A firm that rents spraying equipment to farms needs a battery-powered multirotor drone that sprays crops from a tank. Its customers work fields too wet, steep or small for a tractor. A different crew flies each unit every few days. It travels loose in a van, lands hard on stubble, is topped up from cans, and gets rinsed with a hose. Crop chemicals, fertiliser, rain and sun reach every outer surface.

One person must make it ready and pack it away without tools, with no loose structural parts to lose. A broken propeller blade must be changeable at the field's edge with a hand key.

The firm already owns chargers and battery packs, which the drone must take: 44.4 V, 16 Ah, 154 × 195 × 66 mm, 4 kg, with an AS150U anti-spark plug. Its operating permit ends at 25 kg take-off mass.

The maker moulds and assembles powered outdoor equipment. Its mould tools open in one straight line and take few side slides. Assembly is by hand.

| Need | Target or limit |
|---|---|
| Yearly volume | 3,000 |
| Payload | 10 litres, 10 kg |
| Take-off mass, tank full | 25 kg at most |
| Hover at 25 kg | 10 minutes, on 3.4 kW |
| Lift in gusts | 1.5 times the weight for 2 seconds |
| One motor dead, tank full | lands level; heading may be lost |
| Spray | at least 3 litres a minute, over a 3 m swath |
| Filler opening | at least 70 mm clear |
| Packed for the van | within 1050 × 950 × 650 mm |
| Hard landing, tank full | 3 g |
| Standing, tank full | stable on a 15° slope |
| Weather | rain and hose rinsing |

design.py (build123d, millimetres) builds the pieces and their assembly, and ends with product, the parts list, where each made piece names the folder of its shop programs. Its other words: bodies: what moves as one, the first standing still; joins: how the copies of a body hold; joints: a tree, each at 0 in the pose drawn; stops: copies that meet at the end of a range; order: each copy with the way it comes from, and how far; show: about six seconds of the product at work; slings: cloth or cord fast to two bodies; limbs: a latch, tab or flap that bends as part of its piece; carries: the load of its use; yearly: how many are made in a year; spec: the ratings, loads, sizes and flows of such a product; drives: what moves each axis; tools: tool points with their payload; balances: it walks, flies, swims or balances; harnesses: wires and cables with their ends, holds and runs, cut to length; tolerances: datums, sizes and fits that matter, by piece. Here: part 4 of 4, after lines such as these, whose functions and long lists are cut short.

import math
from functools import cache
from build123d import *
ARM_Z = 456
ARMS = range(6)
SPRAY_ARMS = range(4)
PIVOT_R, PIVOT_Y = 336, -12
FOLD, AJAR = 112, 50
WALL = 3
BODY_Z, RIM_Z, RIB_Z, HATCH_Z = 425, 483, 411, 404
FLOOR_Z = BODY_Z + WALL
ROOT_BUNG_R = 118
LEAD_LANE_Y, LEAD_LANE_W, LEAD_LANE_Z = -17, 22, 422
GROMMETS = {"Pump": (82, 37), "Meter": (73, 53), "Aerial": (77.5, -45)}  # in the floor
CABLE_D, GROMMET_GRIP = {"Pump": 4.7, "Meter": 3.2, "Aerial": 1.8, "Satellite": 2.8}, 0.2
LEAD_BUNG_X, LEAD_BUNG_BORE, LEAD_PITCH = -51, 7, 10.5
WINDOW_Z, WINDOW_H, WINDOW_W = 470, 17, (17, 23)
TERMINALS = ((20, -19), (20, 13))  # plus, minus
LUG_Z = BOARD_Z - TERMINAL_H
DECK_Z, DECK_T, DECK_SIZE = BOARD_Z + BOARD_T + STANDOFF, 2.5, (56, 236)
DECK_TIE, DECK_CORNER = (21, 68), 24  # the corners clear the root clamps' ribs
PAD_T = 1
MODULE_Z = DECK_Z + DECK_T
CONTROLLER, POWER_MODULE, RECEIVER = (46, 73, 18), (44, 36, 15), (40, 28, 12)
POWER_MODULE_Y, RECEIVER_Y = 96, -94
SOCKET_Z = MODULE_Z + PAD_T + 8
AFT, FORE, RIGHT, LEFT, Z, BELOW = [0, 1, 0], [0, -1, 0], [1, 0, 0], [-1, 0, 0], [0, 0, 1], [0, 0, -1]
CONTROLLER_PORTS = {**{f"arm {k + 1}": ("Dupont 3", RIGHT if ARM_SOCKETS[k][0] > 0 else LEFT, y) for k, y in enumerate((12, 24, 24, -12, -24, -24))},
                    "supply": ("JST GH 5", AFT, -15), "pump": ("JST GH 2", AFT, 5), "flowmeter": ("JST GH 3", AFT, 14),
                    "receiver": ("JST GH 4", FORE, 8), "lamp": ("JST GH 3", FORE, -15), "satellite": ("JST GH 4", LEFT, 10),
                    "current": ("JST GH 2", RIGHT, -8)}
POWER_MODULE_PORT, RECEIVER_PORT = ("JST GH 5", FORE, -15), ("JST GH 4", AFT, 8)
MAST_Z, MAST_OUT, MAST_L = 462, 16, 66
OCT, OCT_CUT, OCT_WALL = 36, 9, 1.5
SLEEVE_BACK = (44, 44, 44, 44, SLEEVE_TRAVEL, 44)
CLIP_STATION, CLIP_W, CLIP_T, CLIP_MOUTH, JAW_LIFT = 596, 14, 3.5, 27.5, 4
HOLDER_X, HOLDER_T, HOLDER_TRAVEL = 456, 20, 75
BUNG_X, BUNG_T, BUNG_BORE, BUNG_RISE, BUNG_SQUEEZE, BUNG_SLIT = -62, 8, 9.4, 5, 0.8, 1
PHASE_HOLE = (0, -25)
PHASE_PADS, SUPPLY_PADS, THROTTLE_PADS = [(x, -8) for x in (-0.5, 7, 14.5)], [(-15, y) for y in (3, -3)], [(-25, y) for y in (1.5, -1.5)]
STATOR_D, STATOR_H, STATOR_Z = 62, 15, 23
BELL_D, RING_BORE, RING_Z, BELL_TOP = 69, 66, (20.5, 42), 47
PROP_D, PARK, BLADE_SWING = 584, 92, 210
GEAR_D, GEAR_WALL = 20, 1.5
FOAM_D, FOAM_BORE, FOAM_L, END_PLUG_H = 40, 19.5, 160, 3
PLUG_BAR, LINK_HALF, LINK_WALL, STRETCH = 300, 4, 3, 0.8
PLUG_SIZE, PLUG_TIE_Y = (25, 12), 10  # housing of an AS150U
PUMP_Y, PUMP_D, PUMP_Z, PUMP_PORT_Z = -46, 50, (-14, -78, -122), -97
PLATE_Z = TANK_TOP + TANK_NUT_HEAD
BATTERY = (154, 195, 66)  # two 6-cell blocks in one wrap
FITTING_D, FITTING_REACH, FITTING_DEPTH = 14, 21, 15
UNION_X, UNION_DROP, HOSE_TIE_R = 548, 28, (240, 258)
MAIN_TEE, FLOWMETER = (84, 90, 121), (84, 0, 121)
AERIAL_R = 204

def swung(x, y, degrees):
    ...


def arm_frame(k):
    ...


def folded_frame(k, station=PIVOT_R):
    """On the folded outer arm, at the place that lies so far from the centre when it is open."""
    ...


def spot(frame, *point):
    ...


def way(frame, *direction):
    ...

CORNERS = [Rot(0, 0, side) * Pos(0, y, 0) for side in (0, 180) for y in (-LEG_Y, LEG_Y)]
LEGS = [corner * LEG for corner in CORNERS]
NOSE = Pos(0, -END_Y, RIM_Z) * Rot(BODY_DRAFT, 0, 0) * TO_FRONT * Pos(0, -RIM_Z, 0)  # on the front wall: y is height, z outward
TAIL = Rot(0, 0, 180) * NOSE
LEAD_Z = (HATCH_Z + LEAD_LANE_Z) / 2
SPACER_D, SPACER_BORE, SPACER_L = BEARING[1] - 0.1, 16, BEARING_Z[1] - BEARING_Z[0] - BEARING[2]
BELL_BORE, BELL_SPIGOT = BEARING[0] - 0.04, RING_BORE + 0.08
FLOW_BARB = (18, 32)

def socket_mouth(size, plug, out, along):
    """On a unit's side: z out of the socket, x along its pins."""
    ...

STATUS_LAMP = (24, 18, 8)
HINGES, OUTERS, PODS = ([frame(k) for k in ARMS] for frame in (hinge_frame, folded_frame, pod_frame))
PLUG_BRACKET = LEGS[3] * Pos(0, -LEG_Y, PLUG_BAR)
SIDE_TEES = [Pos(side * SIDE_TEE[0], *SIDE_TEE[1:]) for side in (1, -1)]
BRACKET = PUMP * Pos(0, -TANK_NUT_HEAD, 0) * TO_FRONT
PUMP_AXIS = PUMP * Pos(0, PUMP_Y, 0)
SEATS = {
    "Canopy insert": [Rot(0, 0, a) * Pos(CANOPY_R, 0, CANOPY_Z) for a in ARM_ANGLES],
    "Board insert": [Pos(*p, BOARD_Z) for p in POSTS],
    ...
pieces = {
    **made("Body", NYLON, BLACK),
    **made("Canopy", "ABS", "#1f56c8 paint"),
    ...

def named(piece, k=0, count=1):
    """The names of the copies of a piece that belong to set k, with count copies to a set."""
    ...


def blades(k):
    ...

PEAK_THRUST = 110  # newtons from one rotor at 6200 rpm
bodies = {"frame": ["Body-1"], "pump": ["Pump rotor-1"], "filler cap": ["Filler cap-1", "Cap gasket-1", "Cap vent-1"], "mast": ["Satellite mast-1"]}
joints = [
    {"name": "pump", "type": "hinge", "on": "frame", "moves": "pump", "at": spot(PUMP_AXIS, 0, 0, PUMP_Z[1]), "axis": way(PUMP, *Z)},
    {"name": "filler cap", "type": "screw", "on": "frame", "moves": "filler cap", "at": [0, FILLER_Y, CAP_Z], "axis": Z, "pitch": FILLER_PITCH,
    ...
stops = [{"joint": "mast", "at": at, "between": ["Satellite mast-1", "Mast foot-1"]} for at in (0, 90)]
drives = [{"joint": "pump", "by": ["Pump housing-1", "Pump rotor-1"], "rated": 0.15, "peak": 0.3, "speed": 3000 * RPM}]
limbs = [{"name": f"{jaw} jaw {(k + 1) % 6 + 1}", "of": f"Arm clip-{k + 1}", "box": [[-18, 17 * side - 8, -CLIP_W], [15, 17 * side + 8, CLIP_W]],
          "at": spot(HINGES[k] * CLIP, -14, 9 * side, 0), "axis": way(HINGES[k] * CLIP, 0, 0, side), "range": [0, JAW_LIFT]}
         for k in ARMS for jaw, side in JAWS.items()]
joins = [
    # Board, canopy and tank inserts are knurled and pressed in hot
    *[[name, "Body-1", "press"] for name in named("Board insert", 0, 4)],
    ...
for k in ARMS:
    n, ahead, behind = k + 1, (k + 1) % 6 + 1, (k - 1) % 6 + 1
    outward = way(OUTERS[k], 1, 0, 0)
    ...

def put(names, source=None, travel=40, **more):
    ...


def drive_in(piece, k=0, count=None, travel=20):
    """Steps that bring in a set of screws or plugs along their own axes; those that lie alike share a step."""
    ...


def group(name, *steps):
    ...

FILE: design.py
def hinge_steps(k):
    n, outward, radial = k + 1, way(OUTERS[k], 1, 0, 0), way(HINGES[k], 1, 0, 0)
    inward = [-v for v in radial]
    return [
        group(f"inner arm {n}", put(f"Hinge inner-{n}"), put(f"Hinge outer-{n}", outward), *drive_in("Hinge pin", k, 1, 30),
              put(f"Lock sleeve-{n}", outward, 100),
              put(f"Inner tube-{n}", inward, 60), *drive_in("Spigot screw", k, 4, 10), put(f"Arm clip-{n}", way(HINGES[k], 0, 1, 0)),
              *drive_in("Clip screw", k, 2, 14), *([put("Aerial-1", inward, 110)] if k == 0 else []), put(f"Socket collar-{n}", inward, 70)),
        put(f"@inner arm {n}", radial, 65), group(f"root clamp {n}", put(f"Root clamp-{n}"), *drive_in("Canopy insert", k, 1)), put(f"@root clamp {n}", Z),
        *drive_in("Socket screw", k, 2), *drive_in("Bolt washer", k, 4), *drive_in("Root nut", k, 2), *drive_in("Root bolt", k, 2, 45),
    ]

def pod_steps(k):
    """The leads are soldered to the loose board, with the motor lying beside it, and tested before it is screwed down and potted.
    The arm's lead is then drawn through the open tubes, plugs first, and the bungs are pushed in after it."""
    n, outward = k + 1, way(OUTERS[k], 1, 0, 0)
    lower, upper = zip(named("Bearing outer ring", k, 2), named("Bearing inner ring", k, 2))
    return [
        put(f"Outer tube-{n}", outward, 260), *drive_in("Stop rivet", k, 2),
        *([put(f"Arm hose clip-{n}", outward, 130)] if k in SPRAY_ARMS else []),
        group(f"bell {n}", put(f"Motor bell-{n}"), put(f"Motor shaft-{n}", Z), put(f"Flux ring-{n}", BELOW), put(f"Motor magnets-{n}", BELOW),
              put(f"Preload spring-{n}", BELOW)),
        group(f"motor {n}", put(f"Pod base-{n}"), put(list(lower), Z), put(f"Bearing spacer-{n}", Z), put(list(upper), Z), put(f"Bore circlip-{n}", Z),
              put(f"Phase grommet-{n}", Z),
              put(f"Motor stator-{n}", Z), put(f"@bell {n}", Z), put(f"Shaft circlip-{n}", BELOW)),
        group(f"cover {n}", put(f"Pod cover-{n}"), put(f"Lamp lens-{n}", outward), put(f"Thermal pad-{n}", Z)),
        group(f"driver {n}", put(f"Driver board-{n}"), put(f"@cover {n}", BELOW), *drive_in("Driver screw", k, 3),
              put(f"Driver potting-{n}", in_place="poured"), put(f"Pod gasket-{n}", Z)),
        put(f"Wire bung-{n}", outward), put(f"@driver {n}", BELOW), put(f"@motor {n}", Z), *drive_in("Pod clamp screw", k, 4),
        *drive_in("Pod cover screw", k, 4), put(f"Root bung-{n}", way(HINGES[k], *LEFT), 22),
    ]


def nozzle_steps(k):
    n = k + 1
    top, bottom = named("Rod ferrule", k, 2)
    return [
        group(f"lance {n}", put(f"Rod mount-{n}"), *drive_in("Rod inlet", k, 1), put(top, BELOW), put(f"Drop rod-{n}", BELOW)),
        put(f"@lance {n}", BELOW), *drive_in("Mount screw", k, 2),
        group(f"nozzle {n}", put([f"Nozzle {part}-{n}" for part in ("body", "cap", "tip")]), put(bottom, Z)), put(f"@nozzle {n}", BELOW),
        put(f"Hose union-{n}", way(OUTERS[k], *LEFT), 30), put(f"Nozzle hose-{n}", in_place="threaded"),
    ]


def propeller_steps(k):
    n = k + 1
    return [put(f"Propeller hub-{n}", Z), *drive_in("Hub screw", k, 4), put(named("Wave washer", k, 2), Z),
            group(f"blades {n}", put(f"Blade holder-{n}"), put(blades(k), way(OUTERS[k], 1, 0, 0), 45)), put(f"@blades {n}", Z, 60),
            put(named("Root washer", k, 2), Z), put(f"Hub plate-{n}", Z), *drive_in("Blade screw", k, 2)]


def up_leg(name, k, travel=40):
    return put(name, way(LEGS[k], *BELOW), travel)


def gear_steps(k):
    n = k + 1
    return [group(f"clamp {n}", put(f"Tank clamp-{n}"), put(f"Clamp nut-{n}", way(CORNERS[k], *FORE))),
            up_leg(f"@clamp {n}", k, 260), *drive_in("Clamp screw", k, 2), up_leg(f"Skid tee-{n}", k), *drive_in("Tee screw", k, 2)]


FRONT, OFF_FACE = way(NOSE, *Z), way(BRACKET, *Z)
order = [
    put("Body-1"), *drive_in("Board insert"), *[step for cable in CABLE_D for step in drive_in(f"{cable} grommet")],
    group("power board", put("Power board-1"), *drive_in("Terminal nut")), put("@power board", Z, 70), *drive_in("Standoff"),
    *[group(f"leg {k + 1}", put(f"Leg-{k + 1}"), *drive_in("Leg plug", k, 1)) for k in range(4)],
    *[up_leg(f"@leg {k + 1}", k) for k in range(4)], *drive_in("Leg screw"), *[up_leg(f"Leg hose clip-{k}", k, 340) for k in (1, 2)],
    up_leg("Plug bracket-1", 3, PLUG_BAR), *drive_in("Plug bracket screw"),
    *[step for k in range(4) for step in gear_steps(k)],
    put(["Skid-1", "Skid-2"], [0, 1, 0], 360), *drive_in("Skid screw"), *drive_in("Skid sleeve", travel=FOAM_L + 5), *drive_in("Skid plug"),
    put("Lead bung-1", BELOW), *drive_in("Terminal screw"), put("Plug tie-1", in_place="tied"),
    group("hatch", put("Belly hatch-1"), put("Hatch seal-1", Z)), put("@hatch", BELOW), *drive_in("Hatch screw"),
    *[step for k in ARMS for step in hinge_steps(k)],
    put("Status lamp-1", way(NOSE, *BELOW), 10), put(["Mast foot-1", "Satellite mast-1"], way(TAIL, *Z), 15), *drive_in("Mast screw"),
    put("Tie ring-1", Z), *drive_in("Tie screw"),
    put("Controller deck-1", Z), *drive_in("Deck screw"), put(["Flight controller-1", "Power module-1", "Receiver-1"], Z),
    *[step for k in ARMS for step in pod_steps(k)],
    *[step for k in SPRAY_ARMS for step in nozzle_steps(k)],
    group("pump", put(["Pump housing-1", "Pump rotor-1"]), put("Pump bracket-1", way(BRACKET, *BELOW)), *drive_in("Pump screw")),
    group("outlet", put("Outlet cap-1"), put("Strainer-1", Z), put("Outlet elbow-1", BELOW)),
    group("cap", put("Filler cap-1"), put("Cap gasket-1", BELOW), put("Cap vent-1", Z)),
    group("tank", put("Tank-1"), *drive_in("Tank nut"), put("Filler neck-1", Z), put("Outlet neck-1", BELOW),
          put("@outlet", BELOW), put("@pump", OFF_FACE), *drive_in("Bracket screw"), put("Battery plate-1", Z),
          *drive_in("Plate screw"), put(named("Antislip pad", 0, 2), Z),
          put("Neck ring-1", Z), put("@cap", Z), put("Cap tether-1", Z), *drive_in("Tether screw")),
    put("@tank", path=[[0, 0, -45], [0, -450, 0]]), *drive_in("Tank bush", travel=30), *drive_in("Tank washer"), *drive_in("Tank bolt", travel=45),
    put(named("Side tee", 0, 2), Z, 26),
    put("Suction hose-1", in_place="threaded"), put("Delivery hose-1", in_place="threaded"), put("Flowmeter-1", AFT), put("Meter hose-1", AFT),
    put(named("Hose clamp", 0, 4), in_place="threaded"),  # they ride on the hoses, and are pinched shut at this step
    put("Main tee-1", AFT), put(["Right riser hose-1", "Left riser hose-1"], in_place="threaded"),
    group("nose", put("Nose cover-1"), put("Nose window-1", way(NOSE, *BELOW))), put("@nose", FRONT, 15), *drive_in("Nose screw"),
    put("Canopy seal-1", Z), put("Canopy-1", Z), *drive_in("Canopy screw"),
    *[step for k in ARMS for step in propeller_steps(k)],
    put("Battery-1", [0, 1, 0], 280), put(named("Battery strap", 0, 2), in_place="threaded"),
]


# ---------------------------------------------------------------- Wiring
# VBAT 44.4 V: battery, main plug and the power board's shunts; 77 A in a hover at 25 kg, 12.6 A to an arm (50 A for seconds).
# The battery's own board guards it against shorts. Pulling the main plug stops all drives.
# The flight controller reads the battery's current from the shunts (harness Current sense), and its voltage from the power module.
# PUMP and MODULE 44.4 V: from VBAT through 3 A fuses, to the pump's own driver and to the power module.
# +5V 3 A: power module to flight controller, which feeds receiver, satellite mast, status lamp and flowmeter.
# +12V and +3V3: made on each driver board, for its gate drivers, lamp and controller.
# Each rotor has the driver board in its pod (harness Motor, 22 A a phase at the rated torque), with supply and throttle through the arm (harness Arm).
# SIGNAL_GND: the flight controller's ground in each throttle lead; it meets the driver board's ground through 10 ohms.
# Pump and flowmeter each part from the airframe at a plug pair on the right rear leg.
HOVER_AMPS, PHASE_AMPS, PUMP_AMPS, MAIN_AMPS = 12.6, 22, 1.4, 77


def end(on, by, at, out, row=None, **more):
    return {"on": on, "by": by, "at": list(at), "out": list(out), **({"row": list(row)} if row else {}), **more}


def unit_port(unit, size, y, port, **more):
    mouth = Pos(0, y, MODULE_Z) * socket_mouth(size, *port)
    return end(unit, port[0], spot(mouth, 0, 0, 0), way(mouth, *Z), way(mouth, *RIGHT), **more)


def controller_port(name, **more):
    return unit_port("Flight controller-1", CONTROLLER, 0, CONTROLLER_PORTS[name], keyed="labelled sleeves", **more)


def hold(frame, *point, along=RIGHT, **more):
    return {"at": spot(frame, *point), "along": way(frame, *along), **more}


def lead(first, second, *wires, gauge="AWG26"):
    """Wires from pin to like pin; each is a net, a colour and amps."""
    return [[net, f"{first}.{pin}", f"{second}.{pin}", f"{gauge} {colour}", amps] for pin, (net, colour, amps) in enumerate(wires, 1)]


def arm_harness(k):
    n, arm = k + 1, arm_frame(k)
    along_spigot = [spot(HINGES[k], x, 0, 0) for x in (-90, -35)]
    round_pivot = [spot(HINGES[k] * Pos(0, PIVOT_Y) * Rot(0, 0, -angle), 0, 14, 0) for angle in (0, FOLD / 2, FOLD)]
    pads = {"plus": "J1", "minus": "J2", "throttle": "J3", "ground": "J4"}
    return {
        "name": f"Arm {n}", "after": f"Driver board-{n}",
        "ends": {"supply": {"board": "Power board-1", "ref": f"J{n}", "after": f"Root bung-{n}"},
                 "controller": controller_port(f"arm {n}", after=f"Root bung-{n}"),
                 **{name: {"board": f"Driver board-{n}", "ref": ref, "out": Z} for name, ref in pads.items()}},
        # The sleeve is a closed silicone tube from bung to bung, filled with sealant at both ends
        "holds": {"root": hold(arm, ROOT_BUNG_R, 0, 0, by=f"Root bung-{n}", after=f"Root bung-{n}"),
                  "pod": hold(PODS[k], BUNG_X, 0, BUNG_RISE, by=f"Wire bung-{n}", after=f"Wire bung-{n}")},
        "runs": [["supply", 85, "root"], ["controller", 95, "root"], {"via": ["root", 557, *along_spigot, *round_pivot, "pod"], "cover": "green sleeve"},
                 *[["pod", length, spot(PODS[k], x - 11, y, z), pad]
                   for pad, (x, y), length, z in zip(pads, SUPPLY_PADS + THROTTLE_PADS, (57, 57, 48, 48), (7, 7, 3, 3))]],
        "wires": [["VBAT", "supply.2", "plus.1", "AWG12 silicone red", HOVER_AMPS], ["GND", "supply.1", "minus.1", "AWG12 silicone black", HOVER_AMPS],
                  ["THROTTLE", "controller.1", "throttle.1", "AWG26 white", 0.01], ["SIGNAL_GND", "controller.3", "ground.1", "AWG26 black", 0.01]],
    }


def motor_harness(k):
    n, pod = k + 1, PODS[k]
    pins = {phase: spot(pod * Pos(*PHASE_HOLE, STATOR_Z - 2.5), *swung(1.9, 0, angle), 0) for phase, angle in zip("ABC", (210, 90, 330))}
    return {
        "name": f"Motor {n}", "after": f"Driver board-{n}",
        "ends": {"stator": end(f"Motor stator-{n}", "lead", spot(pod, *PHASE_HOLE, STATOR_Z - 2.5), BELOW, pins=pins),
                 **{phase: {"board": f"Driver board-{n}", "ref": f"J{5 + i}", "out": Z} for i, phase in enumerate(pins)}},
        "holds": {"split": hold(pod, 6, 8, 3, along=FORE)},
        "runs": [["stator", 88, spot(pod, 14, -22, 2), spot(pod, 25, 4, 1), spot(pod, 15, 16, 1), "split"],
                 *[["split", length, phase] for phase, length in zip(pins, (25, 23, 26))]],
        "wires": [[f"PHASE_{phase}", f"stator.{phase}", f"{phase}.1", f"AWG14 silicone {colour}", PHASE_AMPS]
                  for phase, colour in zip(pins, ("blue", "yellow", "orange"))],
    }


def hose_harness(k):
    n, tee, upward = k + 1, k // 2, k in (0, 3)
    port = (0, 0, FITTING_REACH) if upward else (0, FITTING_REACH + 2, 0)
    return {
        "name": f"Arm hose {n}", "after": "Left riser hose-1",
        "ends": {"tee": end(f"Side tee-{tee + 1}", "fitting", spot(SIDE_TEES[tee], *port), way(SIDE_TEES[tee], *port)),
                 "union": end(f"Hose union-{n}", "fitting", spot(folded_frame(k, UNION_X), -FITTING_REACH, 0, -UNION_DROP), way(OUTERS[k], *LEFT))},
        "holds": {name: hold(arm_frame(k), r, 0, -OCT / 2 - 4.2, tie=f"Inner tube-{n}") for name, r in zip(("inner tie", "outer tie"), HOSE_TIE_R)},
        "runs": [["tee", 115 if upward else 190, "inner tie", HOSE_TIE_R[1] - HOSE_TIE_R[0], "outer tie", 295, spot(HINGES[k], -25, -50, -95), "union"]],
        "cables": [{"kind": "white PU hose 8x6", "d": 8, "from": "tee", "to": "union"}],
    }


def grommet_hold(cable, along):
    return hold(SEATS[f"{cable} grommet"][0], 0, 0, -WALL / 2, along=along, by=f"{cable} grommet-1")


# Behind the right rear leg: each cable's angle round the leg, and its plug with that plug's diameter
WET_LEADS, WET_PLUG_Z = {"Pump": (124, "M12 4", 15), "Meter": (72, "M8 3", 11)}, 308


def on_leg(cable, d, gap):
    return LEGS[1] * Rot(0, 0, WET_LEADS[cable][0]) * Pos((GEAR_D + d) / 2 + gap, 0)


def wet_plug(cable, side, mate):
    """The pair lies on the hose clip's ring."""
    _, plug, d = WET_LEADS[cable]
    return end("Leg-2", plug, spot(on_leg(cable, d, 2.4), 0, 0, WET_PLUG_Z), way(LEGS[1], 0, 0, side), way(LEGS[1], *RIGHT), mates=f"{cable} {mate}.plug")


def leg_tie(cable, station):
    return hold(on_leg(cable, CABLE_D[cable], 0.3), 0, 0, station, along=Z, tie="Leg-2")


def jacketed(cable, start, finish, cores):
    return [{"kind": f"{len(cores)}x0.14 PUR cable", "d": CABLE_D[cable], "from": start, "to": finish,
             "cores": [[net, str(pin), str(pin), f"{colour} {mm2} mm2", amps] for pin, (net, colour, mm2, amps) in enumerate(cores, 1)]}]


PUMP_CORES = (("PUMP", "brown", 0.34, PUMP_AMPS), ("PUMP_THROTTLE", "white", 0.14, 0.01), ("GND", "blue", 0.34, PUMP_AMPS),
              ("SIGNAL_GND", "black", 0.14, 0.01))
METER_CORES = (("+5V", "brown", 0.14, 0.02), ("FLOW", "black", 0.14, 0.01), ("GND", "blue", 0.14, 0.02))
MAIN_PLUG = spot(PLUG_BRACKET, 0, 0, LINK_HALF + PLUG_SIZE[1] / 2 + 0.2)  # an anti-spark pair
POLES = (("BATTERY", "plus", "red"), ("GND", "minus", "black"))
harnesses = [
    *[arm_harness(k) for k in ARMS], *[motor_harness(k) for k in ARMS], *[hose_harness(k) for k in SPRAY_ARMS],
    {"name": "Main lead", "after": "Lead bung-1",
     "ends": {**{pole: end(f"Terminal nut-{k + 1}", "ring M6", (*TERMINALS[k], LUG_Z), LEFT, BELOW, fitted_in_place=True) for k, (_, pole, _) in enumerate(POLES)},
              "plug": end("Plug bracket-1", "AS150U", MAIN_PLUG, FORE, way(LEGS[3], *RIGHT), mates="Battery lead.plug")},
     "holds": {**{f"{pole} bung": hold(Pos(), LEAD_BUNG_X, LEAD_LANE_Y + side * LEAD_PITCH / 2, LEAD_Z, along=LEFT, by="Lead bung-1")
                  for (_, pole, _), side in zip(POLES, (-1, 1))},
               "leg": hold(LEGS[3], -GEAR_D / 2 - 7.5, 0, PLUG_BAR + 55, along=BELOW, tie="Leg-4")},
     "runs": [["plus", 63, "plus bung", 120, "leg"], ["minus", 69, "minus bung", 125, "leg"], ["leg", 73, "plug"]],
     "wires": [[net, f"{pole}.1", f"plug.{pin}", f"AWG6 silicone {colour}", MAIN_AMPS] for pin, (net, pole, colour) in enumerate(POLES, 1)]},
    {"name": "Battery lead",
     "ends": {"pack": end("Battery-1", "lead", (-BATTERY[0] / 2, 75, PLATE_Z + 30), LEFT, AFT, pitch=8),
              "plug": end("Plug bracket-1", "AS150U", MAIN_PLUG, AFT, way(LEGS[3], *RIGHT), mates="Main lead.plug")},
     "runs": [["pack", 100, "plug"]],
     "wires": lead("pack", "plug", *[(net, colour, MAIN_AMPS) for net, _, colour in POLES], gauge="AWG6 silicone")},
    {"name": "Current sense", "after": "Power module-1",
     "ends": {"board": {"board": "Power board-1", "ref": "J9"}, "controller": controller_port("current")},
     "runs": [{"via": ["board", 50, "controller"], "cover": "twisted"}],
     "wires": lead("board", "controller", ("AMPS_SENSE", "white", 0.01), ("GND", "black", 0.01))},
    {"name": "Module supply", "after": "Power module-1",
     "ends": {"board": {"board": "Power board-1", "ref": "J8"},
              "module": end("Power module-1", "lead", (-POWER_MODULE[0] / 2, POWER_MODULE_Y - 10, SOCKET_Z), LEFT, AFT, pitch=2.5)},
     "runs": [["board", 95, "module"]],
     "wires": lead("board", "module", ("GND", "black", 0.3), ("MODULE", "red", 0.3), gauge="AWG20 silicone")},
    {"name": "Controller supply", "after": "Power module-1",
     "ends": {"module": unit_port("Power module-1", POWER_MODULE, POWER_MODULE_Y, POWER_MODULE_PORT), "controller": controller_port("supply")},
     "runs": [["module", 42, "controller"]],
     "wires": lead("module", "controller", *[("+5V", "red", 0.7)] * 2, ("VOLTS_SENSE", "yellow", 0.01), *[("GND", "black", 0.7)] * 2)},
    {"name": "Receiver lead", "after": "Receiver-1",
     "ends": {"receiver": unit_port("Receiver-1", RECEIVER, RECEIVER_Y, RECEIVER_PORT), "controller": controller_port("receiver")},
     "runs": [{"via": ["receiver", 44, "controller"], "cover": "twisted"}],
     "wires": lead("receiver", "controller", ("+5V", "red", 0.2), ("TX>RX", "white", 0.01), ("RX>TX", "yellow", 0.01), ("GND", "black", 0.2))},
    {"name": "Lamp lead", "after": "Receiver-1",
     "ends": {"lamp": end("Status lamp-1", "lead", spot(NOSE, -STATUS_LAMP[0] / 2, WINDOW_Z, -WALL - STATUS_LAMP[2] / 2 - 1), LEFT, Z, pitch=1.1),
              "controller": controller_port("lamp")},
     "holds": {"deck": hold(Pos(), -DECK_TIE[0], -DECK_TIE[1], MODULE_Z + 1.2, along=AFT, tie="Controller deck-1")},
     "runs": [["lamp", 94, [-25, RECEIVER_Y, SOCKET_Z], "deck", 33, "controller"]],
     "wires": lead("lamp", "controller", ("+5V", "red", 0.2), ("LAMP_DATA", "green", 0.01), ("GND", "black", 0.2))},
    {"name": "Satellite lead", "after": "Receiver-1",
     "ends": {"mast": end("Satellite mast-1", "lead", spot(TAIL, 4, MAST_Z, MAST_OUT + 20), LEFT),
              "controller": controller_port("satellite", fitted_in_place=True)},
     "holds": {"wall": grommet_hold("Satellite", BELOW), "deck": hold(Pos(), -DECK_TIE[0], DECK_TIE[1], MODULE_Z + 1.6, along=FORE, tie="Controller deck-1")},
     "runs": [["mast", 75, spot(TAIL, 24, MAST_Z - 14, MAST_OUT + 14), "wall", 110, [-25, DECK_SIZE[1] / 2, MODULE_Z + 2], "deck",
               88, [-30, 40, SOCKET_Z + 6], [-42, 22, SOCKET_Z + 9], "controller"]],
     "cables": [{"kind": "4x0.08 twisted pair cable", "d": CABLE_D["Satellite"], "from": "mast", "to": "controller",
                 "cores": [["+5V", "1", "1", "red", 0.1], ["CAN_H", "2", "2", "white", 0.01], ["CAN_L", "3", "3", "yellow", 0.01],
                           ["GND", "4", "4", "black", 0.1]]}]},
    {"name": "Aerial lead", "after": "Receiver-1",
     "ends": {"aerial": end("Aerial-1", "lead", spot(arm_frame(0), AERIAL_R, -6.5, OCT / 2 + 6), FORE),
              "receiver": end("Receiver-1", "U.FL", (15, RECEIVER_Y - 8, MODULE_Z + PAD_T + RECEIVER[2]), Z, exit=RIGHT)},
     "holds": {"tube": hold(arm_frame(0), AERIAL_R - 18, -OCT / 2 - 1.1, -4, along=LEFT, tie="Inner tube-1"), "floor": grommet_hold("Aerial", Z),
               "deck": hold(Pos(), DECK_TIE[0], -DECK_TIE[1], MODULE_Z + 1.1, along=FORE, tie="Controller deck-1")},
     "runs": [["aerial", 60, [AERIAL_R + 4, -25, ARM_Z + 6], "tube", 165, [160, -40, RIB_Z], [100, -45, HATCH_Z - 4], "floor", 85, "deck",
               50, [34, RECEIVER_Y + 2, SOCKET_Z + 5], "receiver"]],
     "cables": [{"kind": "coax", "d": CABLE_D["Aerial"], "from": "aerial", "to": "receiver"}]},
    {"name": "Pump lead", "after": "Left riser hose-1",
     "ends": {"supply": {"board": "Power board-1", "ref": "J7", "fitted_in_place": True}, "throttle": controller_port("pump", fitted_in_place=True),
              "cores": {"by": "strip", "at": [*GROMMETS["Pump"], FLOOR_Z + 20], "along": Z}, "plug": wet_plug("Pump", 1, "tail")},
     "holds": {"leg": leg_tie("Pump", 380), "floor": grommet_hold("Pump", Z)},
     "runs": [["plug", 34, "leg", 85, "floor", 20 + WALL / 2, "cores"], ["cores", 42, "supply"], ["cores", 100, "throttle"]],
     "cables": jacketed("Pump", "plug", "cores", PUMP_CORES),
     "wires": [[net, f"cores.{pin}", to, f"{mm2} mm2 {colour}", amps]
               for pin, ((net, colour, mm2, amps), to) in enumerate(zip(PUMP_CORES, ("supply.2", "throttle.1", "supply.1", "throttle.2")), 1)]},
    {"name": "Pump tail", "after": "Left riser hose-1",
     "ends": {"pump": end("Pump housing-1", "lead", spot(PUMP_AXIS, PUMP_D / 2 - 1, 0, PUMP_Z[1] + 8), RIGHT), "plug": wet_plug("Pump", -1, "lead")},
     "holds": {"hose": hold(Pos(FLOWMETER), 8.5, -FLOW_BARB[1], 0, along=AFT, tie="Delivery hose-1"), "leg": leg_tie("Pump", 180)},
     "runs": [["pump", 215, [85, -150, 90], "hose", 205, [150, 30, 112], "leg", 95, "plug"]],
     "cables": jacketed("Pump", "pump", "plug", PUMP_CORES)},
    {"name": "Meter lead", "after": "Left riser hose-1",
     "ends": {"controller": controller_port("flowmeter", fitted_in_place=True), "plug": wet_plug("Meter", 1, "tail")},
     "holds": {"leg": leg_tie("Meter", 363), "floor": grommet_hold("Meter", Z)},
     "runs": [["plug", 26, "leg", 101, "floor", 90, "controller"]],
     "cables": jacketed("Meter", "plug", "controller", METER_CORES)},
    {"name": "Meter tail", "after": "Left riser hose-1",
     "ends": {"meter": end("Flowmeter-1", "lead", spot(Pos(FLOWMETER), 17, 0, 0), RIGHT), "plug": wet_plug("Meter", -1, "lead")},
     "holds": {"leg": leg_tie("Meter", 190)},
     "runs": [["meter", 185, spot(LEGS[1], -22, 16, 150), "leg", 95, "plug"]],
     "cables": jacketed("Meter", "meter", "plug", METER_CORES)},
]

product = {
    "name": "Agricultural spraying hexacopter drone, 10 litres",
    "yearly": 3000,
    "pieces": pieces, "bodies": bodies, "joins": joins, "joints": joints, "stops": stops, "drives": drives, "order": order, "harnesses": harnesses,
    "slings": [["Cap tether-1", "frame", "filler cap"]],
    "limbs": limbs,
    "balances": True,
    "tools": [{"on": "Tank-1", "at": [0, -20, 215], "payload_kg": 10}],
    "carries": [{"on": ["Tank-1"], "newtons": 100}],
    "show": [
        {"move": {limb["name"]: JAW_LIFT for limb in limbs}, "seconds": 0.2},
        {"move": {f"fold {k + 1}": FOLD for k in ARMS} | {"mast": 90}, "seconds": 2},
        {"move": {f"sleeve {k + 1}.slide": -SLEEVE_BACK[k] for k in ARMS} | {limb["name"]: 0 for limb in limbs}, "seconds": 0.5},
        {"move": {f"holder {k + 1}": HOLDER_TRAVEL for k in ARMS}, "seconds": 0.5},
        {"move": {f"blade {k + 1}{side}": angle for k in ARMS for side, angle in (("a", -PARK), ("b", PARK))}, "seconds": 1},
        {"move": {f"rotor {k + 1}": (360 if k % 2 else -360) for k in ARMS} | {"pump": 360}, "light": True, "seconds": 1.5, "steady": True},
    ],
    "tolerances": {"Motor bell": {"features": [{"at": [BELL_SPIGOT / 2, 0, RING_Z[1] - 1], "size": [-0.01, 0.01]}]},
                   "Flux ring": {"features": [{"at": [RING_BORE / 2, 0, RING_Z[1] - 1], "size": [-0.01, 0.01]}]},
                   "Bearing spacer": {"datums": [[SPACER_BORE / 2 + 0.5, 0, 0]], "features": [{"at": [SPACER_BORE / 2 + 0.5, 0, SPACER_L], "place": 0.03}]}},
    "spec": {"size": [945, 848, None], "grams": 15000, "volts": 44.4, "watts": 3400, "run_hours": 0.17,
             "loads": [{"on": "Propeller hub-1", "newtons": PEAK_THRUST, "way": Z}],
             "flows": [{"of": "water", "bar": 3.5, "in": list(FLOWMETER), "out": spot(tee, 0, 0, FITTING_REACH - 2), "bore": 5} for tee in SIDE_TEES]},
}
